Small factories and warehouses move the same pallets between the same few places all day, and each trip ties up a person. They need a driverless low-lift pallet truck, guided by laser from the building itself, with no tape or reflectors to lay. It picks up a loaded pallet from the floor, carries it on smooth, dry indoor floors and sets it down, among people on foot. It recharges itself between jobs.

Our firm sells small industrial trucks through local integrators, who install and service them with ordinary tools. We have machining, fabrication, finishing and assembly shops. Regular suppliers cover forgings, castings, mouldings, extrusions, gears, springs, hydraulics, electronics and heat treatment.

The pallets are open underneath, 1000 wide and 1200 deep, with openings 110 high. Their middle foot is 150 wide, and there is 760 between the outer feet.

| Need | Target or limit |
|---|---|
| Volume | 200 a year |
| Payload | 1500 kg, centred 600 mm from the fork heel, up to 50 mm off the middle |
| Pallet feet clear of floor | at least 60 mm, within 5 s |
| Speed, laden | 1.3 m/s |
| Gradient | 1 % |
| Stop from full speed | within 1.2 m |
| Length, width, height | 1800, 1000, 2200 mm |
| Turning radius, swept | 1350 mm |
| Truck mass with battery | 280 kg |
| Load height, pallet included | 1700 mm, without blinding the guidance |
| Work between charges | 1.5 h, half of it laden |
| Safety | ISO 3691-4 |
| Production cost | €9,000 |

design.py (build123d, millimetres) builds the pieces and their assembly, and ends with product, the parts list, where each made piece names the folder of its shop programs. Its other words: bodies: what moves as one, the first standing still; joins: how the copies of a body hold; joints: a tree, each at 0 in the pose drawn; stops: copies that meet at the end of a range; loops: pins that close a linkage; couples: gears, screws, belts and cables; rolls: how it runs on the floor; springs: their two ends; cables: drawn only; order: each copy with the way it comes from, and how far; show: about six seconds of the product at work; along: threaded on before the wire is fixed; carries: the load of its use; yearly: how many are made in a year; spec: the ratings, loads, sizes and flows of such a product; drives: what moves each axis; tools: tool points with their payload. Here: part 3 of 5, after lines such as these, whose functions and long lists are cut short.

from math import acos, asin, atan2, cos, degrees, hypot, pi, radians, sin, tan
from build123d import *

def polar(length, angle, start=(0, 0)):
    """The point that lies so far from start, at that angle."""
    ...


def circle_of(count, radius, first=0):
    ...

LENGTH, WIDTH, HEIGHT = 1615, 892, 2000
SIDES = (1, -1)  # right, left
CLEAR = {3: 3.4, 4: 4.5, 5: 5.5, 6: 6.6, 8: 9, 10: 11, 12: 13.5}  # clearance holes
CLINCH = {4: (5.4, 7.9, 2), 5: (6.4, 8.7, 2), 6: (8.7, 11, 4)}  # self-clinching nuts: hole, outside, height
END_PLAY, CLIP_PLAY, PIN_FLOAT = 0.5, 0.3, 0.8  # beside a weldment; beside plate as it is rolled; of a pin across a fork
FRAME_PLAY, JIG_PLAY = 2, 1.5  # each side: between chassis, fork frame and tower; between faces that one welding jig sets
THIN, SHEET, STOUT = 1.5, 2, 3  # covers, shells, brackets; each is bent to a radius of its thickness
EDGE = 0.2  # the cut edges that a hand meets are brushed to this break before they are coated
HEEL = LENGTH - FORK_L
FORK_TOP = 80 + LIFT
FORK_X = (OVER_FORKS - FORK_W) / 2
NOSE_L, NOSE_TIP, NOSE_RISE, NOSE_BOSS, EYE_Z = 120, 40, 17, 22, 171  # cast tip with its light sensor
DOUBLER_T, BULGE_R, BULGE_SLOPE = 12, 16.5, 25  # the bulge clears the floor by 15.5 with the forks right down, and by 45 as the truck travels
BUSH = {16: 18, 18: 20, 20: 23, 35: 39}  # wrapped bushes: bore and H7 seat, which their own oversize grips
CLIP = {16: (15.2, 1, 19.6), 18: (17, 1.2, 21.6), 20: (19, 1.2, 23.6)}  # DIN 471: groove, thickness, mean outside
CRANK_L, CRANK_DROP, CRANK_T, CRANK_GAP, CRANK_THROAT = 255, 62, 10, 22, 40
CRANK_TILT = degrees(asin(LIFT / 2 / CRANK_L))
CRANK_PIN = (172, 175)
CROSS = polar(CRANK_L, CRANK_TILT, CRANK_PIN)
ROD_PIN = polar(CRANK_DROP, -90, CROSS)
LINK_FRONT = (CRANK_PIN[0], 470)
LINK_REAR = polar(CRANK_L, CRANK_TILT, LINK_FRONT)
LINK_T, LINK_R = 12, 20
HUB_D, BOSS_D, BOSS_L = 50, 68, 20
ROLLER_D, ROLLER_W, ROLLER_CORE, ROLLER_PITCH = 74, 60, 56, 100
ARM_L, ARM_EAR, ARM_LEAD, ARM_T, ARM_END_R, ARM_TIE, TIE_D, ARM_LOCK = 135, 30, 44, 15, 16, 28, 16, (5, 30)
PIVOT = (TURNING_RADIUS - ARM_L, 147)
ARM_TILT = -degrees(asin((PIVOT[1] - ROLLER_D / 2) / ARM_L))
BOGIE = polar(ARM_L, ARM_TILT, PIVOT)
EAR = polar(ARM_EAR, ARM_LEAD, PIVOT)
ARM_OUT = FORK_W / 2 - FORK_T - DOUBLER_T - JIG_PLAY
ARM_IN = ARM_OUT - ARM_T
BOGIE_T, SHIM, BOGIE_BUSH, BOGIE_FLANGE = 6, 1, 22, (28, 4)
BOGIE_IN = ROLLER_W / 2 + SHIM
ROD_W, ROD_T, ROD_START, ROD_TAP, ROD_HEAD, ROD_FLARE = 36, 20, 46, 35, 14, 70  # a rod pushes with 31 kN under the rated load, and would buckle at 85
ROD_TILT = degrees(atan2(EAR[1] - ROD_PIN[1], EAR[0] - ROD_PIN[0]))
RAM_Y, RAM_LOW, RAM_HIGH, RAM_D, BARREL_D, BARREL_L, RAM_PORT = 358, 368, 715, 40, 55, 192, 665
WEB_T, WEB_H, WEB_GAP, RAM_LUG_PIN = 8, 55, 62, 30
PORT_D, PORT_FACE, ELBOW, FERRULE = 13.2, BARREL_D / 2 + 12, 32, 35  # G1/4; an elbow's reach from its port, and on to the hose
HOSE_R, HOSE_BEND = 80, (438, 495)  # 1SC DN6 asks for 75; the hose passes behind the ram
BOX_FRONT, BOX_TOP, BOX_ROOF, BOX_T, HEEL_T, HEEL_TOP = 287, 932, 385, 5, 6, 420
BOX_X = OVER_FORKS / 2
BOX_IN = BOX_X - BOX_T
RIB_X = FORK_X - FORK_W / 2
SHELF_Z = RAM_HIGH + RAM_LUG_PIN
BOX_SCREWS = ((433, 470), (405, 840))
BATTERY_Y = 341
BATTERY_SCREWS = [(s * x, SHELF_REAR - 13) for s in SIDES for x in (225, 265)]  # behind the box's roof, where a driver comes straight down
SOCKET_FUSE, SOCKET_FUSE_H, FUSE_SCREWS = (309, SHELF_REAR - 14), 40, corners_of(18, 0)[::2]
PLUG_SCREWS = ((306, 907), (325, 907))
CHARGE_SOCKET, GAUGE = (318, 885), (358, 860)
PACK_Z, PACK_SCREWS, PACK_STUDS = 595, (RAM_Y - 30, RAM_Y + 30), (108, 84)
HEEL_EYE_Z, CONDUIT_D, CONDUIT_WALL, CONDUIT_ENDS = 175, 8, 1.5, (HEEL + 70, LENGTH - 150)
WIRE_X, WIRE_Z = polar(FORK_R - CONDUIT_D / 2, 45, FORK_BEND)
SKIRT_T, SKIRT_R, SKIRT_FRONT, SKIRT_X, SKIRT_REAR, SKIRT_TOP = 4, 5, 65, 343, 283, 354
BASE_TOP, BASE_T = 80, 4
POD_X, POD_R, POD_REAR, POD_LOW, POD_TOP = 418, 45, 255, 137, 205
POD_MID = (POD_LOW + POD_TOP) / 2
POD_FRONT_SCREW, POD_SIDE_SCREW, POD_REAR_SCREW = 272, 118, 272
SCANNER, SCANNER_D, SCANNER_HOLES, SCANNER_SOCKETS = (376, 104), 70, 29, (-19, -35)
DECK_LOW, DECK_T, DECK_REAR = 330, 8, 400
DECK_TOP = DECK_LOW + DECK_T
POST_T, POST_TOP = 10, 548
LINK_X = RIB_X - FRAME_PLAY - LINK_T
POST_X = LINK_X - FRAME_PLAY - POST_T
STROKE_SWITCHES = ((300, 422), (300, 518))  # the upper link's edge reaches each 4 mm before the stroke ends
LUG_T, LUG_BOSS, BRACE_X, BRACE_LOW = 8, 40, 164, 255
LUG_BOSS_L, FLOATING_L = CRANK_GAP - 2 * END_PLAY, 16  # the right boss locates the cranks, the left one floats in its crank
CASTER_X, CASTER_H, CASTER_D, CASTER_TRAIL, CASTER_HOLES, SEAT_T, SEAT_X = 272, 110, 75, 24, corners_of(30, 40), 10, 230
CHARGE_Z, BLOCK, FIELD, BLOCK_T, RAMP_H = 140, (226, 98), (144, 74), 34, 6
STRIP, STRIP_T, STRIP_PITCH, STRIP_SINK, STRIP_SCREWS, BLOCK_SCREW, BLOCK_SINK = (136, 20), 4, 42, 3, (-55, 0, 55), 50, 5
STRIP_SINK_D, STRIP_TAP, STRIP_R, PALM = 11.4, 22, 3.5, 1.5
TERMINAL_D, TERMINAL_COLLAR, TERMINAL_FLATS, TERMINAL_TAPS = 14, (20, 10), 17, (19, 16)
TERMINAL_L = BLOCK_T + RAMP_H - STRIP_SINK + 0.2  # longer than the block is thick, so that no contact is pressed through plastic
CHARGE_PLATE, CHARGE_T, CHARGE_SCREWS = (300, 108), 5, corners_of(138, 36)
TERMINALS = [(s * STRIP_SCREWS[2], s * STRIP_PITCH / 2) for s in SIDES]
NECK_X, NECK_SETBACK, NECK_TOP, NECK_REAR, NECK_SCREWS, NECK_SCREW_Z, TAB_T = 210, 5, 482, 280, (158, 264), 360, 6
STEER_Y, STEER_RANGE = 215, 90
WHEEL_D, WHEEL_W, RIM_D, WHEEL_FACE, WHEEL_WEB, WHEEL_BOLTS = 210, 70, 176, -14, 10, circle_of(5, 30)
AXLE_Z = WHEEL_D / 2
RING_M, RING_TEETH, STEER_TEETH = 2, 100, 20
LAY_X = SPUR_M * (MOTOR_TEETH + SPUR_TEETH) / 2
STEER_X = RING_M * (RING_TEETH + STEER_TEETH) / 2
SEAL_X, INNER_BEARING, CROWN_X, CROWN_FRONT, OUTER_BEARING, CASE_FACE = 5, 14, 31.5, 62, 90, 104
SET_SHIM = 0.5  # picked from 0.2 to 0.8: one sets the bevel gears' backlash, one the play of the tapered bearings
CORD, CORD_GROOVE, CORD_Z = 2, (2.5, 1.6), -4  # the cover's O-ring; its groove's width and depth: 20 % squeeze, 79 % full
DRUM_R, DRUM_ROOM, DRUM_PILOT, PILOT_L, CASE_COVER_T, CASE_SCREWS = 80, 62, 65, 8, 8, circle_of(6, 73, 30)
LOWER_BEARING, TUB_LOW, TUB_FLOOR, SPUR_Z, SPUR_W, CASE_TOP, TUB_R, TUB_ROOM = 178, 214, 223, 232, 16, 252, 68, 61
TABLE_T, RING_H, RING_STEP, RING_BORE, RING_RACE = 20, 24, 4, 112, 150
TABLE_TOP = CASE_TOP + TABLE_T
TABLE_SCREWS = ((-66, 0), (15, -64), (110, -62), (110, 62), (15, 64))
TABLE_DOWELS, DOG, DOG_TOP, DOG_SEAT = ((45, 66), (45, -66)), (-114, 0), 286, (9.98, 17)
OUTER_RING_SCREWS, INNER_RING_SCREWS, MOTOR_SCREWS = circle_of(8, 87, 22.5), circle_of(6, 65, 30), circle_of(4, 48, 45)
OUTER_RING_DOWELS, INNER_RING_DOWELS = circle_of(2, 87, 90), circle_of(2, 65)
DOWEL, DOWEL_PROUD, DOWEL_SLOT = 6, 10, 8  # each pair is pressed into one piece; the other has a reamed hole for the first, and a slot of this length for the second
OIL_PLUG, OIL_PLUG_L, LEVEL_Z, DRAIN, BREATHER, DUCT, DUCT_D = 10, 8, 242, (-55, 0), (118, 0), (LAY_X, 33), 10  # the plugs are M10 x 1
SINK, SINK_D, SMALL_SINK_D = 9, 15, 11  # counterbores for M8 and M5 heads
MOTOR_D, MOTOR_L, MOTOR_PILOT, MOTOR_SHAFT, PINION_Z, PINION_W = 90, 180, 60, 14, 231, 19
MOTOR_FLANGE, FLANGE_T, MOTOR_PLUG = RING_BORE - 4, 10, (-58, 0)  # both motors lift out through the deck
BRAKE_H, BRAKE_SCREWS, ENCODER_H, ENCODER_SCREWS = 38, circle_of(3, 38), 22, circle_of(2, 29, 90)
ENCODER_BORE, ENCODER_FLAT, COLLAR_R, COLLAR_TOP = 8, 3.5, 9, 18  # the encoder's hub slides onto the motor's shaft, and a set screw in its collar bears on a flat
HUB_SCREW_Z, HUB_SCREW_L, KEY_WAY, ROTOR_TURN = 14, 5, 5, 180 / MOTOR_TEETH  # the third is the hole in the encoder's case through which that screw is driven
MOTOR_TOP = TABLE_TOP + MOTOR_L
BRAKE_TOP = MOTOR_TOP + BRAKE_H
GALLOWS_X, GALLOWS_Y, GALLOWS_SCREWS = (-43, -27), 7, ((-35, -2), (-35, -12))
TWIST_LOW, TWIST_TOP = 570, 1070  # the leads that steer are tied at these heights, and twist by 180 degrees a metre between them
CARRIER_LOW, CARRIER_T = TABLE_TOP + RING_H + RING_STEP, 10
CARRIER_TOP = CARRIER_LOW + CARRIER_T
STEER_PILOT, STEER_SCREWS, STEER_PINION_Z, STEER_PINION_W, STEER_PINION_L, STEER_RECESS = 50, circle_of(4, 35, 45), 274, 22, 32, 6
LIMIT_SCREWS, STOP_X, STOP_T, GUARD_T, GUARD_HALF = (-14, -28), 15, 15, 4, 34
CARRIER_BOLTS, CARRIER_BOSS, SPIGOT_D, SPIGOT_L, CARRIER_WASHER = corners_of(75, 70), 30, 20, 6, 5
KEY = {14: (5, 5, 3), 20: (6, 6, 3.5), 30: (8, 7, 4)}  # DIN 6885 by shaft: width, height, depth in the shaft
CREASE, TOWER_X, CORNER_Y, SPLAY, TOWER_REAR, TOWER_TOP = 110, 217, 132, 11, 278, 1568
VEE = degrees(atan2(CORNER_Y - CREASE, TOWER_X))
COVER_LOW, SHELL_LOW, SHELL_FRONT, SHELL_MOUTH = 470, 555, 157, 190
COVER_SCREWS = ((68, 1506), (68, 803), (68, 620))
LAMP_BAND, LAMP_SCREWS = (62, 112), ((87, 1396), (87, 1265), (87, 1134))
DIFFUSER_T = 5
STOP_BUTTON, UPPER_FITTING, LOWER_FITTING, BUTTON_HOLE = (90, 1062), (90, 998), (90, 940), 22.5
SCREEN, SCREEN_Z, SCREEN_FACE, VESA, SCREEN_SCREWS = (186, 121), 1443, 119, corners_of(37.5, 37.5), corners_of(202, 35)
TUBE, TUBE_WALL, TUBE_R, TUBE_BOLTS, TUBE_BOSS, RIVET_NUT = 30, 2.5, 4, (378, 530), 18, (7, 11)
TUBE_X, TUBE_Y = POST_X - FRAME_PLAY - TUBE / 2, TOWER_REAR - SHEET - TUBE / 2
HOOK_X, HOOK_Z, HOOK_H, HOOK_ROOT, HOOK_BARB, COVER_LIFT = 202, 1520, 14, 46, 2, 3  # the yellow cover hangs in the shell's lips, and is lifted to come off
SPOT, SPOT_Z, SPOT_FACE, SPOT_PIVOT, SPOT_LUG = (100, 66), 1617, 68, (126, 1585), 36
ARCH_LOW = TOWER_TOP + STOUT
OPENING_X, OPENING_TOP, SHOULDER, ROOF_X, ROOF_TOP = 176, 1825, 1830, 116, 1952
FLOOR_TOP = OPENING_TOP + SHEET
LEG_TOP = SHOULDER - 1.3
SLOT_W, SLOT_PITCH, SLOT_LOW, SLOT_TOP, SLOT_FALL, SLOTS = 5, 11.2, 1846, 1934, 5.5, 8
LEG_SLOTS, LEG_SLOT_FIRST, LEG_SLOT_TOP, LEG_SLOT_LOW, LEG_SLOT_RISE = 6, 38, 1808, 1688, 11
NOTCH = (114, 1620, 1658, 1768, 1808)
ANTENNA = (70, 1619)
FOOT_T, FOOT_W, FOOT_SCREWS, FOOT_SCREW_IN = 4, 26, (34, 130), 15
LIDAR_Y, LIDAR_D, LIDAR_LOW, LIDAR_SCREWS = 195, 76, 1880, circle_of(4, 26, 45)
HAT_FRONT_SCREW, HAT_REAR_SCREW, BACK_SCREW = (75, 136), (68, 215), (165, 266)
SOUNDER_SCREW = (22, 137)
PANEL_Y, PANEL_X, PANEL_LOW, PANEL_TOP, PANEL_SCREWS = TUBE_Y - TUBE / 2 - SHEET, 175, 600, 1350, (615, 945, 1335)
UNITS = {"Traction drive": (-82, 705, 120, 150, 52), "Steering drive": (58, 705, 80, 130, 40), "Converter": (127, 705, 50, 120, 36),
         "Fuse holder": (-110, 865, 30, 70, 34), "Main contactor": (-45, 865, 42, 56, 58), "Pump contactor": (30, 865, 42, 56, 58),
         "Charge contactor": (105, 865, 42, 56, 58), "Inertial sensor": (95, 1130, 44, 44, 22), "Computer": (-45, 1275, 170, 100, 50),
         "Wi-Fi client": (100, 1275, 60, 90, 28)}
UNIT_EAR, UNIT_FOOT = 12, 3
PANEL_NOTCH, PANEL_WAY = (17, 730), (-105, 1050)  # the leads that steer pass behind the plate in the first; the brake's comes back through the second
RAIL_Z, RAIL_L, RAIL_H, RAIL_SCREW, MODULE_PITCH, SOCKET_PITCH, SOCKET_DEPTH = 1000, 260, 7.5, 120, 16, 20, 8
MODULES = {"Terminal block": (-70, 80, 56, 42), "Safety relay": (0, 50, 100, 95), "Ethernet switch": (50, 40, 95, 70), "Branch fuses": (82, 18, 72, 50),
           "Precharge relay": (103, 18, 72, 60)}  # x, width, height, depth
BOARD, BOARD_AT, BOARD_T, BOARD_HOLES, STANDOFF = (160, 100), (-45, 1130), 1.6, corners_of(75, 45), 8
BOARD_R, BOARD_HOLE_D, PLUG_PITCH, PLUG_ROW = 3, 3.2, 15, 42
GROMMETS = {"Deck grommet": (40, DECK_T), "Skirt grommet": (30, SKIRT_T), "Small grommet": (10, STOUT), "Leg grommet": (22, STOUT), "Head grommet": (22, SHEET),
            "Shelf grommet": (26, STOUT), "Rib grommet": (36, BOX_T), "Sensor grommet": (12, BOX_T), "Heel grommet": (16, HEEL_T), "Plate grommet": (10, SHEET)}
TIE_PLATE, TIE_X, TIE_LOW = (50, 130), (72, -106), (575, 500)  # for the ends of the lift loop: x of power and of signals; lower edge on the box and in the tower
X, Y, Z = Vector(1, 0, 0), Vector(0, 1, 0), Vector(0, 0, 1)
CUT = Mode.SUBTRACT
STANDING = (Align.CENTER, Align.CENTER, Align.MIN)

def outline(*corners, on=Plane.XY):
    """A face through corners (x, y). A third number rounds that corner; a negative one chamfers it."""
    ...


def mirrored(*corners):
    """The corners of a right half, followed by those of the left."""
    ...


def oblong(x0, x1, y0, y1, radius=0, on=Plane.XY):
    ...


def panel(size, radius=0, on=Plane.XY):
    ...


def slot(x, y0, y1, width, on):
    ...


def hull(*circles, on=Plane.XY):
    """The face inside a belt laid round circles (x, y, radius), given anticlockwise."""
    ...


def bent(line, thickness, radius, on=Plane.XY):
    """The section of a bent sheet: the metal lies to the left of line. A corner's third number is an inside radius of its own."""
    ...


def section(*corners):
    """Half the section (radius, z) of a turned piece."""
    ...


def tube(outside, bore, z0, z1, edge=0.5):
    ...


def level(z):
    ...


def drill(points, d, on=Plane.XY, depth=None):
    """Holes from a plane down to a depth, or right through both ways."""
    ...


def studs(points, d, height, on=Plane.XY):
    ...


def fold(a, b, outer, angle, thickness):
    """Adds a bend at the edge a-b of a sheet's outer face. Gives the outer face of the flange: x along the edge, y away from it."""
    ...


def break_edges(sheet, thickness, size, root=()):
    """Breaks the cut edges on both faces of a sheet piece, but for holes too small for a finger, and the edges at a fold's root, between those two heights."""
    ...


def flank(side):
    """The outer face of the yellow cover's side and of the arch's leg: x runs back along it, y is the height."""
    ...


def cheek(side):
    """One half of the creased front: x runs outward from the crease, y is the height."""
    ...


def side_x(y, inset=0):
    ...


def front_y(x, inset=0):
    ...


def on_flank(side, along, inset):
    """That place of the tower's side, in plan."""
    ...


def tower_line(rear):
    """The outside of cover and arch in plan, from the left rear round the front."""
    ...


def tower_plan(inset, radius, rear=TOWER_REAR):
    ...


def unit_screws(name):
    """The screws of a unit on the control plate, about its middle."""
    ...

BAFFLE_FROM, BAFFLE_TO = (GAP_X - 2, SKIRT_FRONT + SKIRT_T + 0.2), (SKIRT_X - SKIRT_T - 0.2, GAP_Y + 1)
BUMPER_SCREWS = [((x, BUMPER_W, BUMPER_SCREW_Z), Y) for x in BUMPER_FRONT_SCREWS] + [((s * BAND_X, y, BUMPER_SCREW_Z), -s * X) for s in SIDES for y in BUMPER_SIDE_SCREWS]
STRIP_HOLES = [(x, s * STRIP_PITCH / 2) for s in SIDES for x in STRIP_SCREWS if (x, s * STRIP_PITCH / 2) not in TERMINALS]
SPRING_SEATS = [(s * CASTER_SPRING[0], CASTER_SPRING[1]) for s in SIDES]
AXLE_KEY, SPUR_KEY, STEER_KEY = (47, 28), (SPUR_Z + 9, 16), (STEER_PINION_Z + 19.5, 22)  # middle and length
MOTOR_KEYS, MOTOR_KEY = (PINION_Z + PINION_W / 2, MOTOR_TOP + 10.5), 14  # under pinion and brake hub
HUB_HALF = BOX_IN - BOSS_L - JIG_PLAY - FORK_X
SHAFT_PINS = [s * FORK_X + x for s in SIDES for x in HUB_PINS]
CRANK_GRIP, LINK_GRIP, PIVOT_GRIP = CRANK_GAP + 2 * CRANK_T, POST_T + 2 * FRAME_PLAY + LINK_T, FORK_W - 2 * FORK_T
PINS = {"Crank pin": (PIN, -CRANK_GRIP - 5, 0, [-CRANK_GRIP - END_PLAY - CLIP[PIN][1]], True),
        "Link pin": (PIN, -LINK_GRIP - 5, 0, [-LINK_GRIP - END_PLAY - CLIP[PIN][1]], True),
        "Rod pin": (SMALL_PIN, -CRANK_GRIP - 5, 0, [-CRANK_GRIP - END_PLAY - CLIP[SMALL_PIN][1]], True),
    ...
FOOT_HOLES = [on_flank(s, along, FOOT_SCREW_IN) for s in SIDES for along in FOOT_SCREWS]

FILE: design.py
def make_spot_bracket():
    with BuildPart() as bracket:
        half, pivot = SPOT_LUG / 2 + SHEET, SPOT_PIVOT[1] - ARCH_LOW
        extrude(bent([(-half, pivot + 8), (-half, 0), (half, 0), (half, pivot + 8)], SHEET, SHEET, Plane.XZ), 12, both=True)
        drill([(0, pivot)], CLEAR[6], Plane.YZ)
        drill([(0, 0)], CLEAR[5])
    return bracket.part


def make_spotlight():
    with BuildPart() as lamp:  # z = 0 is its face
        a, b = SPOT[0] / 2, SPOT[1] / 2
        with BuildSketch():
            Ellipse(a, b)
        extrude(amount=-16)
        for z, less in ((-16, 5), (-72, 14)):
            with BuildSketch(level(z)):
                Ellipse(a - less, b - less)
        loft()
        extrude(panel((80, 46), 23), -6, mode=CUT)
        pivot = (SPOT_PIVOT[1] - SPOT_Z, SPOT_FACE - SPOT_PIVOT[0])
        extrude(hull((*pivot, 7), (-10, pivot[1], 12), on=Plane.YZ), SPOT_LUG / 2, both=True)
        drill([pivot], CLEAR[6], Plane.YZ)
    return lamp.part


def make_spot_lens():
    with BuildPart() as lens:
        extrude(panel((80, 46), 23, level(-6)), 3)
        for s in SIDES:
            with Locations((s * 16, 0, -3)):
                Cone(15, 9, 3, align=STANDING)
    return lens.part


# ---------------------------------------------------------------- Arch
ROOF_LINE = (ROOF_X - TOWER_X) * cos(radians(SPLAY)) - (front_y(ROOF_X) - CORNER_Y) * sin(radians(SPLAY))  # the roof's ridge, seen square to a leg
ROOF_PITCH = degrees(atan2(ROOF_TOP - SHOULDER, -ROOF_LINE))


def make_arch(edge=EDGE):
    with BuildPart() as arch:
        extrude(bent(tower_line(TOWER_REAR), SHEET, SHEET, level(ARCH_LOW)), LEG_TOP - ARCH_LOW)
        gable = TOWER_X - 5
        extrude(bent([(-gable, front_y(gable)), (0, CREASE), (gable, front_y(gable))], SHEET, SHEET, level(LEG_TOP)), ROOF_TOP - LEG_TOP)
        for s in SIDES:
            face, wall, stretch = cheek(s).offset(10), flank(s).offset(10), 1 / cos(radians(VEE))
            extrude(outline((ROOF_X * stretch, ROOF_TOP), (TOWER_X * stretch, SHOULDER), (TOWER_X * stretch, ROOF_TOP), on=face), -20, mode=CUT)
            for k in range(SLOTS):
                extrude(slot((k + 1) * SLOT_PITCH, SLOT_LOW, SLOT_TOP - k * SLOT_FALL, SLOT_W, face), -20, mode=CUT)
            for k in range(LEG_SLOTS):
                extrude(slot(LEG_SLOT_FIRST + k * SLOT_PITCH, LEG_SLOT_LOW + k * LEG_SLOT_RISE, LEG_SLOT_TOP, SLOT_W, wall), -20, mode=CUT)
            along, *heights = NOTCH
            extrude(outline(*[(a, z, r) for a, z, r in zip((150, along, along, 150), heights, (0, 8, 8, 0))], on=wall), -20, mode=CUT)
            drill([ANTENNA], 10.5, wall, 20)
        extrude(oblong(-OPENING_X, OPENING_X, TOWER_TOP - 10, OPENING_TOP, 3, Plane.XZ), -SHELL_FRONT, mode=CUT)
        break_edges(arch, SHEET, edge)
    return arch.part


def make_roof(edge=EDGE):
    inset, setback = SHEET + 0.1, 2 * SHEET * tan(radians(ROOF_PITCH / 2))
    ridges = [[Vector(*on_flank(s, along, setback - ROOF_LINE), ROOF_TOP) for along in (-50, 170)] for s in SIDES]
    plan = Solid.extrude(outline(*mirrored((0, front_y(0, inset)), (200, front_y(200, inset)), (222, front_y(222, inset) + 3), (260, 150), (260, TOWER_REAR))), HEIGHT * Z)
    with BuildPart() as roof:
        extrude(outline(*[(p.X, p.Y) for p in ridges[0] + ridges[1][::-1]], on=level(ROOF_TOP)), -SHEET)
        slopes = [fold(a, b, Z, ROOF_PITCH, SHEET) for a, b in (ridges[0][::-1], ridges[1])]
        add(plan, mode=Mode.INTERSECT)
        if edge:
            chamfer(roof.edges().filter_by(Axis.X), edge)
        for slope in slopes:
            with BuildPart() as wing:
                extrude((oblong(0, 220, 0, hypot(ROOF_LINE, ROOF_TOP - SHOULDER) - setback, on=slope) & plan).face(), SHEET, dir=-slope.z_dir)
                break_edges(wing, SHEET, edge, (ROOF_TOP - 2 * SHEET, ROOF_TOP))
        drill([(0, LIDAR_Y)], LIDAR_D + 4)
        if edge:
            chamfer(roof.edges().filter_by(lambda rim: rim.is_closed), edge)
    return roof.part


HAT_FRONT = [(s * HAT_FRONT_SCREW[0], HAT_FRONT_SCREW[1]) for s in SIDES]
HAT_REAR = [(s * HAT_REAR_SCREW[0], HAT_REAR_SCREW[1]) for s in SIDES]
BACK_SCREWS = [(s * BACK_SCREW[0], BACK_SCREW[1]) for s in SIDES]
SOUNDER_SCREWS = [(s * SOUNDER_SCREW[0], SOUNDER_SCREW[1]) for s in SIDES]
LIDAR_HOLES = [(x, LIDAR_Y + y) for x, y in LIDAR_SCREWS]
HEAD_WAY = (-200, 175)


def make_head_floor(edge=EDGE):
    with BuildPart() as floor:
        extrude(tower_plan(SHEET + 0.1, 4, TOWER_REAR - 1), SHEET)
        drill(HAT_FRONT + HAT_REAR, CLEAR[6])
        drill(BACK_SCREWS, CLINCH[4][0])
        drill(LIDAR_HOLES, 9)  # for the driver
        drill([HEAD_WAY], GROMMETS["Head grommet"][0])
        break_edges(floor, SHEET, edge)
    return floor.part


def make_head_back(edge=EDGE):
    with BuildPart() as back:
        rear, low = TOWER_REAR + END_PLAY + THIN, OPENING_TOP - THIN
        shift = side_x(TOWER_REAR) - TOWER_X
        extrude(outline(*mirrored((TOWER_X + shift, low + 2 * THIN), (TOWER_X + shift, SHOULDER), (ROOF_X + shift + 2, ROOF_TOP)), on=Plane.XZ.offset(-rear)), THIN)
        break_edges(back, THIN, edge)
        with BuildPart() as foot:
            half, root = BACK_SCREW[0] + 15, low + 2 * THIN
            extrude(oblong(-half, half, root, SHOULDER, on=Plane.XZ.offset(-rear)), THIN)
            flange = fold(Vector(-half, rear, root), Vector(half, rear, root), Y, 90, THIN)
            extrude(outline((0, 0), (2 * half, 0), (2 * half, 20, 4), (0, 20, 4), on=flange), -THIN)
            break_edges(foot, THIN, edge)
        drill(BACK_SCREWS, CLEAR[4])
    return back.part


def make_arch_foot():
    with BuildPart() as foot:
        extrude(oblong(FOOT_SCREWS[0] - 14, FOOT_SCREWS[1] + 14, -FOOT_W / 2, FOOT_W / 2, 2), FOOT_T)
        drill([(along, 0) for along in FOOT_SCREWS], CLEAR[6])
    return foot.part


def make_lidar_bracket():
    with BuildPart() as bracket:
        foot = FLOOR_TOP + STOUT
        extrude(bent(mirrored((90, foot), (48, foot), (48, LIDAR_LOW)), STOUT, STOUT, Plane.XZ.offset(-235)), 111)
        drill(HAT_FRONT, CLINCH[6][0])
        drill(HAT_REAR, CLEAR[6])
        drill(LIDAR_HOLES + SOUNDER_SCREWS, CLEAR[4])
    return bracket.part


def make_lidar():
    with BuildPart() as lidar:
        window, cap = ROOF_TOP - LIDAR_LOW + 4, HEIGHT - LIDAR_LOW - 10
        revolve(section((0, 0), (LIDAR_D / 2, 0, -1), (LIDAR_D / 2, window, -1), (LIDAR_D / 2 - 2, window), (LIDAR_D / 2 - 2, cap), (0, cap)))
        drill(LIDAR_SCREWS, 4, Plane((0, 0, 0), z_dir=-Z), 9)
        drill([(0, 0)], 12, Plane((-LIDAR_D / 2, 0, 20), z_dir=-X), 6)  # M12 socket
    return lidar.part


def make_lidar_cap():
    with BuildPart() as cap:
        top = HEIGHT - LIDAR_LOW
        revolve(section((0, top - 10), (LIDAR_D / 2 + 1, top - 10, -1), (LIDAR_D / 2 + 1, top, 6), (0, top)))
    return cap.part


def make_sounder():
    with BuildPart() as sounder:  # hangs from z = 0
        extrude(panel((64, 22), 3), -42)
        drill([(0, -22)], 32, Plane.XZ.offset(11), 3)
        drill([(x, 0) for x, _ in SOUNDER_SCREWS], 4, depth=9)
    return sounder.part


def antenna(length):
    """An elbow whose whip points to +y, or to -y if the length is negative."""
    with BuildPart() as piece:
        revolve(section((0, -11), (5, -11), (5, 0), (8, 0), (8, 5), (4.5, 5), (4, 36, 2), (0, 36)))
        extrude(oblong(-7, 7, min(length, -4), max(length, 4), 3, level(31)), 5)
    return piece.part


def make_wifi_antenna():
    return antenna(86)


def make_stub_antenna():
    return antenna(-40)


# ---------------------------------------------------------------- Controls
def make_control_plate():
    with BuildPart() as plate:
        extrude(oblong(-PANEL_X, PANEL_X, PANEL_LOW, PANEL_TOP, 8), SHEET)
        drill([(s * TUBE_X, z) for s in SIDES for z in PANEL_SCREWS], CLEAR[5])
        drill(UNIT_HOLES + RAIL_HOLES, CLINCH[4][0])
        drill([(BOARD_AT[0] + x, BOARD_AT[1] + z) for x, z in BOARD_HOLES], 4.2)
        extrude(oblong(-PANEL_NOTCH[0], PANEL_NOTCH[0], PANEL_LOW - 20, PANEL_NOTCH[1], 10), SHEET, mode=CUT)
        drill([PANEL_WAY], GROMMETS["Plate grommet"][0])
        for s in SIDES:
            extrude(slot(s * PANEL_NOTCH[0], TWIST_TOP - 6, TWIST_TOP + 6, 4, Plane.XY), SHEET, mode=CUT)  # for a cable tie
    return plate.part


UNIT_HOLES = [(UNITS[name][0] + x, UNITS[name][1] + z) for name in UNITS for x, z in unit_screws(name)]
RAIL_HOLES = [(s * RAIL_SCREW, RAIL_Z) for s in SIDES]


def unit_foot(name):
    _, _, width, height, _ = UNITS[name]
    extrude(panel((width, height + 2 * UNIT_EAR), 3), UNIT_FOOT)
    drill(unit_screws(name), CLEAR[4])


def cased_unit(name, fins=True):
    """A unit in a case: cooling fins on the upper half of its front, a row of sockets on the lower."""
    _, _, width, height, depth = UNITS[name]
    with BuildPart() as unit:
        unit_foot(name)
        extrude(panel((width, height), 2), depth)
        with BuildSketch(level(depth)):
            with Locations((0, -height / 4)), GridLocations(SOCKET_PITCH, 0, width // 24, 1):
                Rectangle(14, 14)
            if fins:
                with Locations((0, height / 4 + 1)), GridLocations(10, 0, width // 10 - 1, 1):
                    Rectangle(6, height / 2)
        extrude(amount=-SOCKET_DEPTH, mode=CUT)
    return unit.part


def make_contactor():
    _, _, width, _, depth = UNITS["Main contactor"]
    with BuildPart() as contactor:
        unit_foot("Main contactor")
        studs([(0, 0)], width - 2, depth - 10)
        studs([(11, 0), (-11, 0)], 6, depth)
        extrude(panel((2, width - 6)), depth)
    return contactor.part


def make_fuse_holder():
    _, _, width, height, depth = UNITS["Fuse holder"]
    with BuildPart() as holder:
        unit_foot("Fuse holder")
        extrude(panel((width, height), 3), depth - 14)
        extrude(panel((18, 28), 2), depth - 4)
        studs([(0, 25), (0, -25)], 8, depth)
    return holder.part


def make_rail():
    with BuildPart() as rail:  # EN 60715 top-hat rail, 35 x 7.5
        extrude(bent(mirrored((17.5, RAIL_H), (12.5, RAIL_H), (12.5, 1)), 1, 0.5, Plane.YZ), RAIL_L / 2, both=True)
        drill([(s * RAIL_SCREW, 0) for s in SIDES], CLEAR[4])
    return rail.part


def rail_module(name):
    _, width, height, depth = MODULES[name]
    with BuildPart() as module:
        extrude(panel((width, height), 2, level(RAIL_H - 4)), depth)
        extrude(outline(*mirrored((16.9, 0), (16.9, RAIL_H - 1), (17.5, RAIL_H - 1), (17.5, RAIL_H)), on=Plane.YZ), width, both=True, mode=CUT)
        with BuildSketch(level(RAIL_H - 4 + depth)):
            with GridLocations(MODULE_PITCH, MODULE_PITCH, width // MODULE_PITCH, height // 18):
                Rectangle(12, 12)
        extrude(amount=-SOCKET_DEPTH, mode=CUT)
    return module.part


def make_io_board():
    with BuildPart() as board:
        extrude(panel(BOARD, BOARD_R), BOARD_T)
        drill(BOARD_HOLES, BOARD_HOLE_D)
    return board.part


def make_barrel_sensor():
    with BuildPart() as sensor:  # M12 x 1; its face is z = 0
        revolve(section((0, 0), (6, 0, -0.5), (6, 34), (5, 34), (5, 42, -1), (0, 42)))
    return sensor.part


# ---------------------------------------------------------------- Standard parts
CAP = {3: (5.5, 2.5), 4: (7, 3), 5: (8.5, 4), 6: (10, 5), 8: (13, 6), 10: (16, 8), 12: (18, 10)}  # ISO 4762: head, key
BUTTON = {3: (5.7, 2), 4: (7.6, 2.5), 5: (9.5, 3), 6: (10.5, 4), 8: (14, 5)}  # ISO 7380
NUT = {"ISO7040 M6": (6, 10, 5.2, 7), "ISO4035 M10x0.75": (10, 16, 5), "ISO4035 M16x1.5": (16, 24, 8)}


def screw(kind, d, length):
    with BuildPart() as piece:
        shank = [(0, -length), (d / 2, -length, -min(0.12 * d, 0.6))]
        if kind == "ISO4762":
            (head, key), top = CAP[d], d
            revolve(section(*shank, (d / 2, 0), (head / 2, 0), (head / 2, top, -0.1 * d), (0, top)))
        elif kind == "ISO7380":
            (head, key), top = BUTTON[d], 0.55 * d
            revolve(section(*shank, (d / 2, 0), (head / 2, 0), (head / 2, 0.15 * top), (0.4 * head, 0.8 * top, 0.5 * d), (0.2 * head, top), (0, top)))
        elif kind == "ISO4026":
            key, top = d / 2, 0
            revolve(section(*shank, (d / 2, 0), (0, 0)))
        else:
            key, top = BUTTON[d][1], 0
            revolve(section(*shank, (d / 2, -0.62 * d), (1.12 * d, 0), (0, 0)))
        with BuildSketch(level(top)):
            RegularPolygon(key / 2, 6, major_radius=False)
        extrude(amount=-0.5 * d if kind in ("ISO4762", "ISO4026") else -0.33 * d, mode=CUT)
    return piece.part


def nut(d, flats, height, collar=0):
    with BuildPart() as piece:
        with BuildSketch():
            RegularPolygon(flats / 2, 6, major_radius=False)
        extrude(amount=height)
        revolve(section((d / 2, 0), (0.6 * flats, 0, -0.1 * flats), (0.6 * flats, height, -0.1 * flats), (d / 2, height)), mode=Mode.INTERSECT)
        if collar:
            revolve(section((d / 2, height), (0.47 * flats, height), (0.4 * flats, collar), (d / 2, collar)))
    return piece.part


def ring(outside, bore, z0, z1, edge=0):
    with BuildPart() as piece:
        revolve(tube(outside, bore, z0, z1, edge))
    return piece.part


def dowel(d, length):
    with BuildPart() as piece:
        revolve(section((0, 0), (d / 2, 0, -0.1 * d), (d / 2, length, -0.1 * d), (0, length)))
    return piece.part


def bush(d, length):
    """A wrapped bush that hangs from z = 0."""
    return ring(BUSH[d], d, -length, 0, 0.2)


def circlip(d):
    groove, thickness, outside = CLIP[d]
    with BuildPart() as piece:
        revolve(tube(outside, groove, 0, thickness, 0))
        extrude(oblong(0, outside, -1, 1), thickness, mode=CUT)
    return piece.part


def key(d, length):
    """Lies along x on the keyway's floor."""
    with BuildPart() as piece:
        extrude(panel((length, KEY[d][0]), KEY[d][0] / 2), KEY[d][1])
    return piece.part


def clinch_nut(d):
    hole, outside, height = CLINCH[d]
    with BuildPart() as piece:
        revolve(section((d / 2, -0.9), (hole / 2, -0.9), (hole / 2, 0), (outside / 2, 0), (outside / 2, height), (d / 2, height)))
    return piece.part


def o_ring(bore):
    with BuildPart() as piece:
        Torus((bore + CORD) / 2, CORD / 2)
    return piece.part


def taper_ring(outside, bore, width, cup):
    """Cup or cone of a tapered roller bearing; the cup's thick end is on z = 0."""
    small, large = 0.55 * bore + 0.45 * outside - 2, 0.3 * bore + 0.7 * outside
    with BuildPart() as piece:
        if cup:
            revolve(section((small / 2 + 0.05, 0), (outside / 2, 0, -0.5), (outside / 2, width - 4, -0.3), (large / 2 + 0.05, width - 4)))
        else:
            revolve(section((bore / 2, 0, -0.5), (bore / 2 + 3, 0), (bore / 2 + 3, 1), ((small + (large - small) / (width - 4)) / 2, 1), (large / 2, width - 4), (bore / 2 + 5, width), (bore / 2, width, -0.5)))
    return piece.part


def grommet(name):
    """Its head lies on z = 0, and a lip catches behind the wall."""
    hole, wall = GROMMETS[name]
    r = hole / 2
    with BuildPart() as piece:
        revolve(section((r - 1.5, 1.5), (r - 1.5, -wall - 2), (r - 0.5, -wall - 2), (r + 0.6, -wall), (r, -wall), (r, 0), (r + 1.5, 0), (r + 1.5, 1.5, 1)))
    return piece.part


def oil_plug(vent=0):
    """A taper plug that hangs from z = 0."""
    with BuildPart() as piece:
        revolve(section((vent / 2, -OIL_PLUG_L), (OIL_PLUG / 2, -OIL_PLUG_L, -0.6), (OIL_PLUG / 2, 0, -0.3), (vent / 2, 0)))
        with BuildSketch():
            RegularPolygon(2.5, 6, major_radius=False)
        extrude(amount=-4, mode=CUT)
    return piece.part


def make_lip_seal():
    with BuildPart() as seal:
        revolve(section((17.5, 4), (19, 0), (23.5, 0, -0.3), (23.5, 7, -0.5), (22, 7), (22, 2), (20, 2), (19.5, 6), (17.5, 5)))
    return seal.part


# ---------------------------------------------------------------- Where each copy stands
def at(point, way=Z, x=None):
    """A place whose z points that way."""
    return Location(Plane(point, z_dir=way, x_dir=x or (X if abs(Vector(way).X) < 0.9 else Y)))


def across(x, point=(0, 0), angle=0):
    """For a plate drawn in (y, z): its back lies at x, its origin at that point."""
    return at((x, *point), X, Y) * Rot(0, 0, angle)


def pair(x, thickness, point=(0, 0), angle=0):
    """That plate on the right, from x outward, and on the left."""
    return [across(x, point, angle), across(-x - thickness, point, angle)]


def astride(inner, thickness, point=(0, 0), angle=0):
    """Two plates about the middle of each fork."""
    return [Pos(s * FORK_X, 0, 0) * place for s in SIDES for place in pair(inner, thickness, point, angle)]


def ends(half, point, inward=False):
    """Two places about the middle of each fork, facing away from it."""
    return [at((s * FORK_X + e * half, *point), (-e if inward else e) * X) for s in SIDES for e in SIDES]


def on_side(side, point, inset=0, inward=False):
    """On the tower's side, facing out, with y upward on the right and downward on the left."""
    return flank(side).location * Pos(*point, -side * inset) * Rot(0 if (side > 0) != inward else 180, 0, 0)


def on_panel(x, z, out=0):
    return at((x, PANEL_Y - out, z), -Y)


def on_drive(points, z, way=Z):
    return [at((x, STEER_Y + y, z), way) for x, y in points]


def on_axle(x, way=X):
    return at((x, STEER_Y, AXLE_Z), way, Z)


def on_block(points, out):
    return [at((x, SKIRT_FRONT - out, CHARGE_Z + z), -Y) for x, z in points]


def clips(*names):
    """The circlips of those pins."""
    return [place * Pos(0, 0, z + CLIP[PINS[name][0]][1] * (z < 0)) * Rot(180 * (z < 0), 0, 0) for name in names for place in PLACES[name] for z in PINS[name][3]]


HERE = Location()
DRIVE = Pos(0, STEER_Y, 0)
ROTOR = DRIVE * Rot(0, 0, ROTOR_TURN)

STEERER = DRIVE * Pos(STEER_X, 0, 0) * Rot(0, 0, 180 / STEER_TEETH)
LAY = DRIVE * Pos(LAY_X, 0, 0)
ROLLERS = [(s * FORK_X, BOGIE[0] + e * ROLLER_PITCH / 2, BOGIE[1]) for s in SIDES for e in SIDES]
ROD_WAY = Vector(0, cos(radians(ROD_TILT)), sin(radians(ROD_TILT)))
RODS = [at((s * FORK_X, *ROD_PIN), ROD_WAY) for s in SIDES]
CASTERS = [Pos(s * CASTER_X, STEER_Y, 0) for s in SIDES]
BLOCK_FACE = CHARGE_T + BLOCK_T + RAMP_H
STRIP_FACE = BLOCK_FACE - STRIP_SINK + STRIP_T
TERMINAL_Y = SKIRT_FRONT - STRIP_FACE + STRIP_T + TERMINAL_L + TERMINAL_COLLAR[1]
LUGS = [at((x, TERMINAL_Y, CHARGE_Z + z), Y, s * X) for s, (x, z) in zip(SIDES, TERMINALS)]
HOSE_PORTS = (Vector(RIB_X + BOX_T, RAM_Y, PACK_Z), Vector(-PORT_FACE, RAM_Y, RAM_PORT))
HOSE_WAYS = [(Vector(p.X, *HOSE_BEND) - p).normalized() for p in HOSE_PORTS]
ARM_UP = Vector(0, *polar(1, ARM_TILT + 90))
SHELL_IN = THIN + SHEET
CRANK_OUT = CRANK_GAP / 2 + CRANK_T
BAFFLE_WAY = (Vector(BAFFLE_TO) - Vector(BAFFLE_FROM)).normalized()
SCREEN_AT = at((0, SHELL_FRONT - SHEET, SCREEN_Z), -Y)
SPOT_AT = at((0, SPOT_FACE, SPOT_Z), -Y)
WEBS = (RAM_Y - WEB_GAP / 2, RAM_Y + WEB_GAP / 2 + WEB_T)

PLACES = {
    # chassis
    "Skirt": [HERE], "Bumper band": [HERE], "Bumper": [HERE], "Neck": [HERE],
    "Base plate": [Pos(0, 0, BASE_TOP - BASE_T)],
    "Deck": [Pos(0, 0, DECK_LOW)],
    "Baffle": [at((*BAFFLE_FROM, BASE_TOP), BAFFLE_WAY.cross(Z), BAFFLE_WAY) * Pos(0, 0, -SHEET),
               at((-BAFFLE_FROM[0], BAFFLE_FROM[1], BASE_TOP), Vector(BAFFLE_WAY.Y, BAFFLE_WAY.X), Vector(-BAFFLE_WAY.X, BAFFLE_WAY.Y))],
    "Crank lug": pair(FORK_X - LUG_T / 2, LUG_T),
    "Deck brace": [at((0, SKIRT_REAR, 0), -Y), at((0, SKIRT_REAR - LUG_T, 0), Y, -X)],
    "Lug boss": [across(FORK_X - LUG_BOSS_L / 2, CRANK_PIN)], "Floating boss": [across(-FORK_X - FLOATING_L / 2, CRANK_PIN)],
    "Caster seat": [c * Pos(0, 0, CASTER_H) * Rot(0, 0, a) for c, a in zip(CASTERS, (0, 180))],
    "Link post": pair(POST_X, POST_T),
    "Lower web": [at((0, y, DECK_TOP), -Y) for y in WEBS],
    "Ram lug": pair(CRANK_GAP / 2, CRANK_T, (RAM_Y, RAM_LOW)) + pair(CRANK_GAP / 2, CRANK_T, (RAM_Y, RAM_HIGH), 180),
    "Neck tab": [p for y in NECK_SCREWS for p in pair(NECK_X - THIN - TAB_T, TAB_T, (y, NECK_SCREW_Z))],
    "Neck screw": [at((s * NECK_X, y, NECK_SCREW_Z), s * X) for s in SIDES for y in NECK_SCREWS],
    "Bumper screw": [at(Vector(point) + way * STOUT, way) for point, way in BUMPER_SCREWS],
    "Caster plate": CASTERS, "Caster fork": CASTERS, "Caster arm": CASTERS, "Caster spring": [c * Pos(*p) for c in CASTERS for p in SPRING_SEATS],
    "Caster wheel": [c * at((0, CASTER_TRAIL, CASTER_D / 2), X) for c in CASTERS],
    "Caster screw": [c * at((x, y, CASTER_H - 5), -Z) for c in CASTERS for x, y in CASTER_HOLES],
    "Pod band": [Pos(0, 0, POD_MID), Pos(0, 0, POD_MID) * Rot(0, 180, 0)],
    "Pod top": [Pos(0, 0, POD_TOP - STOUT), Pos(0, 0, POD_TOP) * Rot(0, 180, 0)],
    "Pod screw": [p for s in SIDES for p in (at((s * POD_FRONT_SCREW, SKIRT_FRONT - STOUT, POD_MID), -Y), *[at((s * (SKIRT_X + STOUT), POD_REAR_SCREW, POD_MID + e * 20), s * X) for e in SIDES])],
    "Right scanner": [Pos(*SCANNER, POD_TOP - STOUT)], "Left scanner": [Pos(-SCANNER[0], SCANNER[1], POD_TOP - STOUT)],
    "Scanner screw": [at((s * SCANNER[0] + x, SCANNER[1] + y, POD_TOP)) for s in SIDES for x, y in circle_of(4, SCANNER_HOLES)],
    "Scanner lug screw": [at((s * POD_X, POD_SIDE_SCREW, POD_MID), s * X) for s in SIDES],
    "Charge plate": on_block([(0, 0)], 0), "Charge block": on_block([(0, 0)], CHARGE_T),
    "Contact strip": on_block([(0, s * STRIP_PITCH / 2) for s in SIDES], STRIP_FACE - STRIP_T),
    "Strip screw": on_block(STRIP_HOLES, STRIP_FACE), "Terminal screw": on_block(TERMINALS, STRIP_FACE),
    "Terminal post": [p * Rot(180, 0, 0) for p in on_block(TERMINALS, STRIP_FACE - STRIP_T)],
    "Cable lug": LUGS, "Lug washer": [p * Pos(0, 0, PALM) for p in LUGS], "Lug screw": [p * Pos(0, 0, 2 * PALM) for p in LUGS],
    "Block screw": on_block([(s * BLOCK_SCREW, 0) for s in SIDES], BLOCK_FACE - BLOCK_SINK),
    "Charge plate screw": on_block(CHARGE_SCREWS, CHARGE_T),
    "Skirt nut": [at((x, SKIRT_FRONT + SKIRT_T, z), Y) for x, z in [(x, CHARGE_Z + z) for x, z in CHARGE_SCREWS] + [(s * POD_FRONT_SCREW, POD_MID) for s in SIDES]]
    + [at((s * (SKIRT_X - SKIRT_T), POD_REAR_SCREW, POD_MID + e * 20), -s * X) for s in SIDES for e in SIDES],
    "Stroke switch": [at((-POST_X - POST_T, y, z), X) for y, z in STROKE_SWITCHES],
    # drive and steering unit
    "Gear case": [DRIVE], "Case cover": [on_axle(CASE_FACE)],
    "Case screw": [on_axle(CASE_FACE + CASE_COVER_T) * Pos(*p) for p in CASE_SCREWS],
    "Oil plug": [on_axle(CASE_FACE + CASE_COVER_T) * Pos(*DRAIN), at((LAY_X + TUB_ROOM + OIL_PLUG_L, STEER_Y, LEVEL_Z), X)], "Breather": on_drive([BREATHER], TABLE_TOP),
    "Lip seal": [on_axle(SEAL_X + 1)], "Wheel shaft": [on_axle(0)], "Wheel hub": [on_axle(0)], "Drive tyre": [on_axle(0)],
    "Inner bearing cup": [on_axle(INNER_BEARING)], "Inner bearing cone": [on_axle(INNER_BEARING)],
    "Outer bearing cup": [on_axle(OUTER_BEARING + 15, -X)], "Outer bearing cone": [on_axle(OUTER_BEARING + 15, -X)],
    "Crown shim": [on_axle(CROWN_X - SET_SHIM)], "Cup shim": [on_axle(OUTER_BEARING + 15)], "Cover seal": [on_axle(CASE_FACE + CORD_Z)],
    "Crown key": [at((AXLE_KEY[0], STEER_Y, AXLE_Z + 15 - KEY[30][2]))],
    "Crown wheel": [on_axle(LAY_X)], "Axle spacer": [on_axle(CROWN_FRONT)],
    "Axle washer": [on_axle(OUTER_BEARING + 15)], "Axle screw": [on_axle(OUTER_BEARING + 17)],
    "Wheel screw": [on_axle(WHEEL_FACE - WHEEL_WEB) * Pos(*p) * Rot(180, 0, 0) for p in WHEEL_BOLTS],
    "Bevel pinion": [LAY * at((0, 0, AXLE_Z), -Z)],
    "Pinion bearing inner": [LAY * Pos(0, 0, z) for z in (LOWER_BEARING, CASE_TOP)], "Pinion bearing outer": [LAY * Pos(0, 0, z) for z in (LOWER_BEARING, CASE_TOP)],
    "Pinion spacer": [LAY * Pos(0, 0, LOWER_BEARING + 14)], "Spur wheel": [LAY * Pos(0, 0, SPUR_Z)],
    "Spur key": [LAY * at((10 - KEY[20][2], 0, SPUR_KEY[0]), X, Z)],
    "Table dowel": on_drive(TABLE_DOWELS, CASE_TOP + DOWEL_PROUD, -Z), "Turntable": [DRIVE * Pos(0, 0, CASE_TOP)], "Steering dog": on_drive([DOG], DOG_TOP - 30),
    "Table screw": on_drive(TABLE_SCREWS, TABLE_TOP - SINK),
    "Traction stator": [DRIVE * Pos(0, 0, TABLE_TOP)], "Traction rotor": [ROTOR * Pos(0, 0, TABLE_TOP)],
    "Motor screw": on_drive(MOTOR_SCREWS, TABLE_TOP + FLANGE_T),
    "Motor pinion": [ROTOR * Pos(0, 0, PINION_Z)], "Steering pinion": [STEERER * Pos(0, 0, STEER_PINION_Z)],
    "Motor key": [ROTOR * at((MOTOR_SHAFT / 2 - KEY[14][2], 0, z), X, Z) for z in MOTOR_KEYS], "Pinion key": [STEERER * at((MOTOR_SHAFT / 2 - KEY[14][2], 0, STEER_KEY[0]), X, Z)],
    "Pinion washer": [ROTOR * at((0, 0, PINION_Z), -Z), STEERER * at((0, 0, STEER_PINION_Z + STEER_RECESS), -Z)],
    "Pinion screw": [ROTOR * at((0, 0, PINION_Z - 1.5), -Z), STEERER * at((0, 0, STEER_PINION_Z + STEER_RECESS - 1.5), -Z)],
    "Brake": [DRIVE * Pos(0, 0, MOTOR_TOP)], "Brake disc": [ROTOR * Pos(0, 0, MOTOR_TOP)], "Brake screw": on_drive(BRAKE_SCREWS, BRAKE_TOP),
    "Encoder": [DRIVE * Pos(0, 0, BRAKE_TOP)], "Encoder disc": [ROTOR * Pos(0, 0, BRAKE_TOP)], "Encoder screw": on_drive(ENCODER_SCREWS, BRAKE_TOP + 2),
    "Hub screw": [ROTOR * at((0, ENCODER_FLAT + HUB_SCREW_L, BRAKE_TOP + HUB_SCREW_Z), Y)],
    "Cable gallows": [DRIVE * Pos(0, 0, BRAKE_TOP)], "Gallows screw": on_drive(GALLOWS_SCREWS, BRAKE_TOP + STOUT),
    "Ring dowel": on_drive(OUTER_RING_DOWELS, TABLE_TOP - DOWEL_PROUD) + on_drive(INNER_RING_DOWELS, CARRIER_LOW + DOWEL_PROUD, -Z),
    "Toothed ring": [DRIVE * Pos(0, 0, TABLE_TOP)], "Inner ring": [DRIVE * Pos(0, 0, TABLE_TOP)],
    "Outer ring screw": on_drive(OUTER_RING_SCREWS, TABLE_TOP + RING_H - SINK), "Inner ring screw": on_drive(INNER_RING_SCREWS, CARRIER_TOP),
    "Carrier": [DRIVE * Pos(0, 0, CARRIER_LOW)], "Pinion guard": [DRIVE], "Carrier boss": on_drive(CARRIER_BOLTS, CARRIER_TOP),
    "Carrier washer": on_drive(CARRIER_BOLTS, DECK_TOP), "Carrier screw": on_drive(CARRIER_BOLTS, DECK_TOP + CARRIER_WASHER),
    "Steering stop": [DRIVE * at((STOP_X, s * DOG[0] + STOP_T / 2, CARRIER_LOW - 22), -Y) for s in SIDES],
    "Limit switch": [DRIVE * at((0, s * DOG[0], CARRIER_LOW), -Z) for s in SIDES],
    "Limit screw": on_drive([(x, s * DOG[0]) for s in SIDES for x in LIMIT_SCREWS], CARRIER_LOW - 7.5, -Z),
    "Steering motor": on_drive([(STEER_X, 0)], CARRIER_TOP), "Steering output": [STEERER * Pos(0, 0, CARRIER_TOP)],
    "Steering screw": on_drive([(STEER_X + x, y) for x, y in STEER_SCREWS], CARRIER_TOP + 8),
    # fork frame
    "Fork": [Pos(s * FORK_X, 0, 0) for s in SIDES], "Fork nose": [Pos(s * FORK_X, LENGTH - NOSE_L, FORK_TOP) for s in SIDES],
    "Doubler": astride(ARM_OUT + JIG_PLAY, DOUBLER_T), "Conduit": [at((s * (FORK_X - WIRE_X), 0, WIRE_Z), Y) for s in SIDES],
    "Right box side": pair(BOX_IN, BOX_T)[:1], "Left box side": pair(BOX_IN, BOX_T)[1:],
    "Rib": pair(RIB_X, BOX_T), "Link pad": pair(RIB_X + BOX_T, BOX_T, LINK_REAR),
    "Shaft boss": ends(HUB_HALF + JIG_PLAY, CROSS),
    "Heel plate": [at((0, HEEL, 0), -Y)], "Box front": [HERE], "Shelf": [Pos(0, 0, SHELF_Z)], "Box cover": [HERE],
    "Upper web": [at((0, y, SHELF_Z - WEB_H), -Y) for y in WEBS],
    "Tie plate": [at((x, y, z), -Y) for z, faces in zip(TIE_LOW, ((WEBS[0] + STOUT, WEBS[0] - WEB_T), (TOWER_REAR - SHEET,) * 2)) for x, y in zip(TIE_X, faces)],
    "Shelf nut": [at((*p, SHELF_Z), -Z) for p in BATTERY_SCREWS],
    "Box cover screw": [at((s * (BOX_X + THIN), *p), s * X) for s in SIDES for p in BOX_SCREWS],
    "Battery": [Pos(0, BATTERY_Y, SHELF_Z + STOUT)], "Battery screw": [at((*p, SHELF_Z + 2 * STOUT)) for p in BATTERY_SCREWS],
    "Battery plug": [at(((PLUG_SCREWS[0][0] + PLUG_SCREWS[1][0]) / 2, BOX_FRONT + SHEET, PLUG_SCREWS[0][1]), Y, -X)],
    "Plug screw": [at((x, BOX_FRONT, z), -Y) for x, z in PLUG_SCREWS],
    "Charge socket": [across(BOX_X, CHARGE_SOCKET)], "Battery switch": [across(BOX_X, GAUGE)],
    "Socket fuse": [Pos(*SOCKET_FUSE, SHELF_Z + STOUT)], "Fuse screw": [Pos(*SOCKET_FUSE, SHELF_Z + STOUT + UNIT_FOOT) * Pos(*p) for p in FUSE_SCREWS],
    "Socket nut": [at((BOX_IN, *p), -X) for p in (CHARGE_SOCKET, GAUGE)],
    "Power pack": [Pos(RIB_X + BOX_T, RAM_Y, PACK_Z)], "Pack screw": [at((RIB_X, y, PACK_Z), -X) for y in PACK_SCREWS],
    "Pallet sensor": [at((s * FORK_X, LENGTH - 3, EYE_Z), -Y) for s in SIDES] + [at((0, HEEL, HEEL_EYE_Z), -Y)],
    "Sensor nut": [at((s * FORK_X, LENGTH - NOSE_BOSS, EYE_Z), -Y) for s in SIDES] + [at((0, HEEL - HEEL_T, HEEL_EYE_Z), -Y)] + [at((-POST_X, *p), X) for p in STROKE_SWITCHES],
    "Ram barrel": [Pos(0, RAM_Y, RAM_HIGH)], "Ram plunger": [Pos(0, RAM_Y, RAM_LOW)],
    "Hose end": [at(p, -X, way) for p, way in zip(HOSE_PORTS, HOSE_WAYS)],
    # linkage
    "Crank plate": astride(CRANK_GAP / 2, CRANK_T, CROSS),
    "Crank hub": [at((s * FORK_X, *CROSS), X, Z) for s in SIDES], "Cross shaft": [at((0, *CROSS), X, Z)],
    "Cross pin": [at((x, CROSS[0], CROSS[1] - HUB_D / 2)) for x in SHAFT_PINS],
    "Shaft bush": ends(HUB_HALF + JIG_PLAY, CROSS, inward=True),
    "Lug bush": [at((FORK_X + 10, *CRANK_PIN), X)], "Floating bush": [at((-FORK_X - 7.5, *CRANK_PIN), -X)],
    "Upper link": pair(LINK_X, LINK_T, LINK_FRONT, CRANK_TILT),
    "Link bush": [at((s * (LINK_X + LINK_T), *p), s * X) for s in SIDES for p in (LINK_FRONT, LINK_REAR)],
    "Crank pin": [at((s * (FORK_X + CRANK_OUT), *CRANK_PIN), s * X) for s in SIDES] + [at((CRANK_OUT, RAM_Y, z), X) for z in (RAM_LOW, RAM_HIGH)],
    "Link pin": [p for s in SIDES for p in (at((s * (LINK_X + LINK_T), *LINK_FRONT), s * X), at((s * LINK_X, *LINK_REAR), -s * X))],
    "Link shim": [p for s in SIDES for p in (at((s * POST_X, *LINK_FRONT), -s * X), at((s * (RIB_X + 2 * BOX_T), *LINK_REAR), s * X))],
    "Rod pin": [at((s * (FORK_X - CRANK_OUT), *ROD_PIN), -s * X) for s in SIDES],
    "Push rod": RODS, "Rod end": RODS, "Rod nut": [p * Pos(0, 0, ROD_START) * Rot(180, 0, 0) for p in RODS],
    "Ear pin": [at((s * FORK_X, *EAR), s * X) for s in SIDES],
    "Arm cheek": astride(ARM_IN, ARM_T, PIVOT, ARM_TILT), "Arm tie": [at((s * FORK_X, *polar(ARM_TIE, ARM_TILT, PIVOT)), X) for s in SIDES],
    "Pivot bush": ends(ARM_OUT, PIVOT), "Ear bush": ends(ARM_OUT, EAR), "Bogie bush": ends(BOGIE_IN + BOGIE_T, BOGIE),
    "Pivot pin": [at((s * (FORK_X + PIVOT_GRIP / 2), *PIVOT), s * X) for s in SIDES], "Bogie pin": [at((s * FORK_X, *BOGIE), s * X, ARM_UP) for s in SIDES],
    "Lock pin": [at((s * (FORK_X + ARM_IN + ARM_T / 2), *BOGIE), -ARM_UP) * Pos(0, 0, -ARM_LOCK[1] / 2) for s in SIDES],
    "Bogie plate": astride(BOGIE_IN, BOGIE_T, BOGIE),
    "Roller core": [at(p, X) for p in ROLLERS], "Roller tyre": [at(p, X) for p in ROLLERS], "Roller axle": [at(p, X) for p in ROLLERS],
    "Roller bearing inner": [at(p, e * X) * Pos(0, 0, ROLLER_W / 2 - 14) for p in ROLLERS for e in SIDES],
    "Roller bearing outer": [at(p, e * X) * Pos(0, 0, ROLLER_W / 2 - 14) for p in ROLLERS for e in SIDES],
    "Roller shim": [at(p, e * X) * Pos(0, 0, ROLLER_W / 2) for p in ROLLERS for e in SIDES],
    # tower
    "Tower shell": [HERE], "Front cover": [HERE], "Tower top": [Pos(0, 0, TOWER_TOP)], "Tower tube": [at((s * TUBE_X, TUBE_Y, 0), Z, s * X) for s in SIDES],
    "Tower shim": [p for z in TUBE_BOLTS for p in pair(POST_X - FRAME_PLAY, FRAME_PLAY, (TUBE_Y, z))],
    "Cover hook": [Pos(s * HOOK_X, SHELL_FRONT, HOOK_Z) * Rot(0, 0, s * VEE) * across(-SHEET / 2) for s in SIDES],
    "Tower bolt": [at((s * (POST_X + POST_T), TUBE_Y, z), s * X) for s in SIDES for z in TUBE_BOLTS],
    "Tube boss": [at((s * TUBE_X, TUBE_Y, z), s * X) for s in SIDES for z in TUBE_BOLTS], "Rivet nut": [on_panel(s * TUBE_X, z, -SHEET) for s in SIDES for z in PANEL_SCREWS],
    "Foot nut": [at((*p, TOWER_TOP), -Z) for p in FOOT_HOLES], "Top nut": [at((0, SPOT_PIVOT[0], TOWER_TOP), -Z)],
    "Lip nut": [at((x, SHELL_FRONT + SHEET, SCREEN_Z + z), Y) for x, z in SCREEN_SCREWS],
    "Cover nut": [on_side(s, p, SHELL_IN, inward=True) for s in SIDES for p in COVER_SCREWS], "Cover screw": [on_side(s, p) for s in SIDES for p in COVER_SCREWS],
    "Diffuser": [flank(1).location * Pos(0, 0, -THIN), flank(-1).location * Pos(0, 0, THIN - DIFFUSER_T)],
    "Light bar": [on_side(s, LAMP_SCREWS[1], SHELL_IN) for s in SIDES], "Lamp screw": [on_side(s, p, THIN - DIFFUSER_T) for s in SIDES for p in LAMP_SCREWS],
    "Stop button": [on_side(s, STOP_BUTTON, THIN) for s in SIDES],
    "Key switch": [on_side(1, UPPER_FITTING, THIN)], "Start button": [on_side(1, LOWER_FITTING, THIN)],
    "Service socket": [on_side(-1, p, THIN) * Rot(0, 0, 180) for p in (UPPER_FITTING, LOWER_FITTING)],
    "Panel nut": [on_side(s, p, SHELL_IN, inward=True) for s in SIDES for p in (STOP_BUTTON, UPPER_FITTING, LOWER_FITTING)],
    "Screen bracket": [SCREEN_AT * Pos(0, 0, -SHEET)], "Screen bezel": [SCREEN_AT], "Screen glass": [SCREEN_AT],
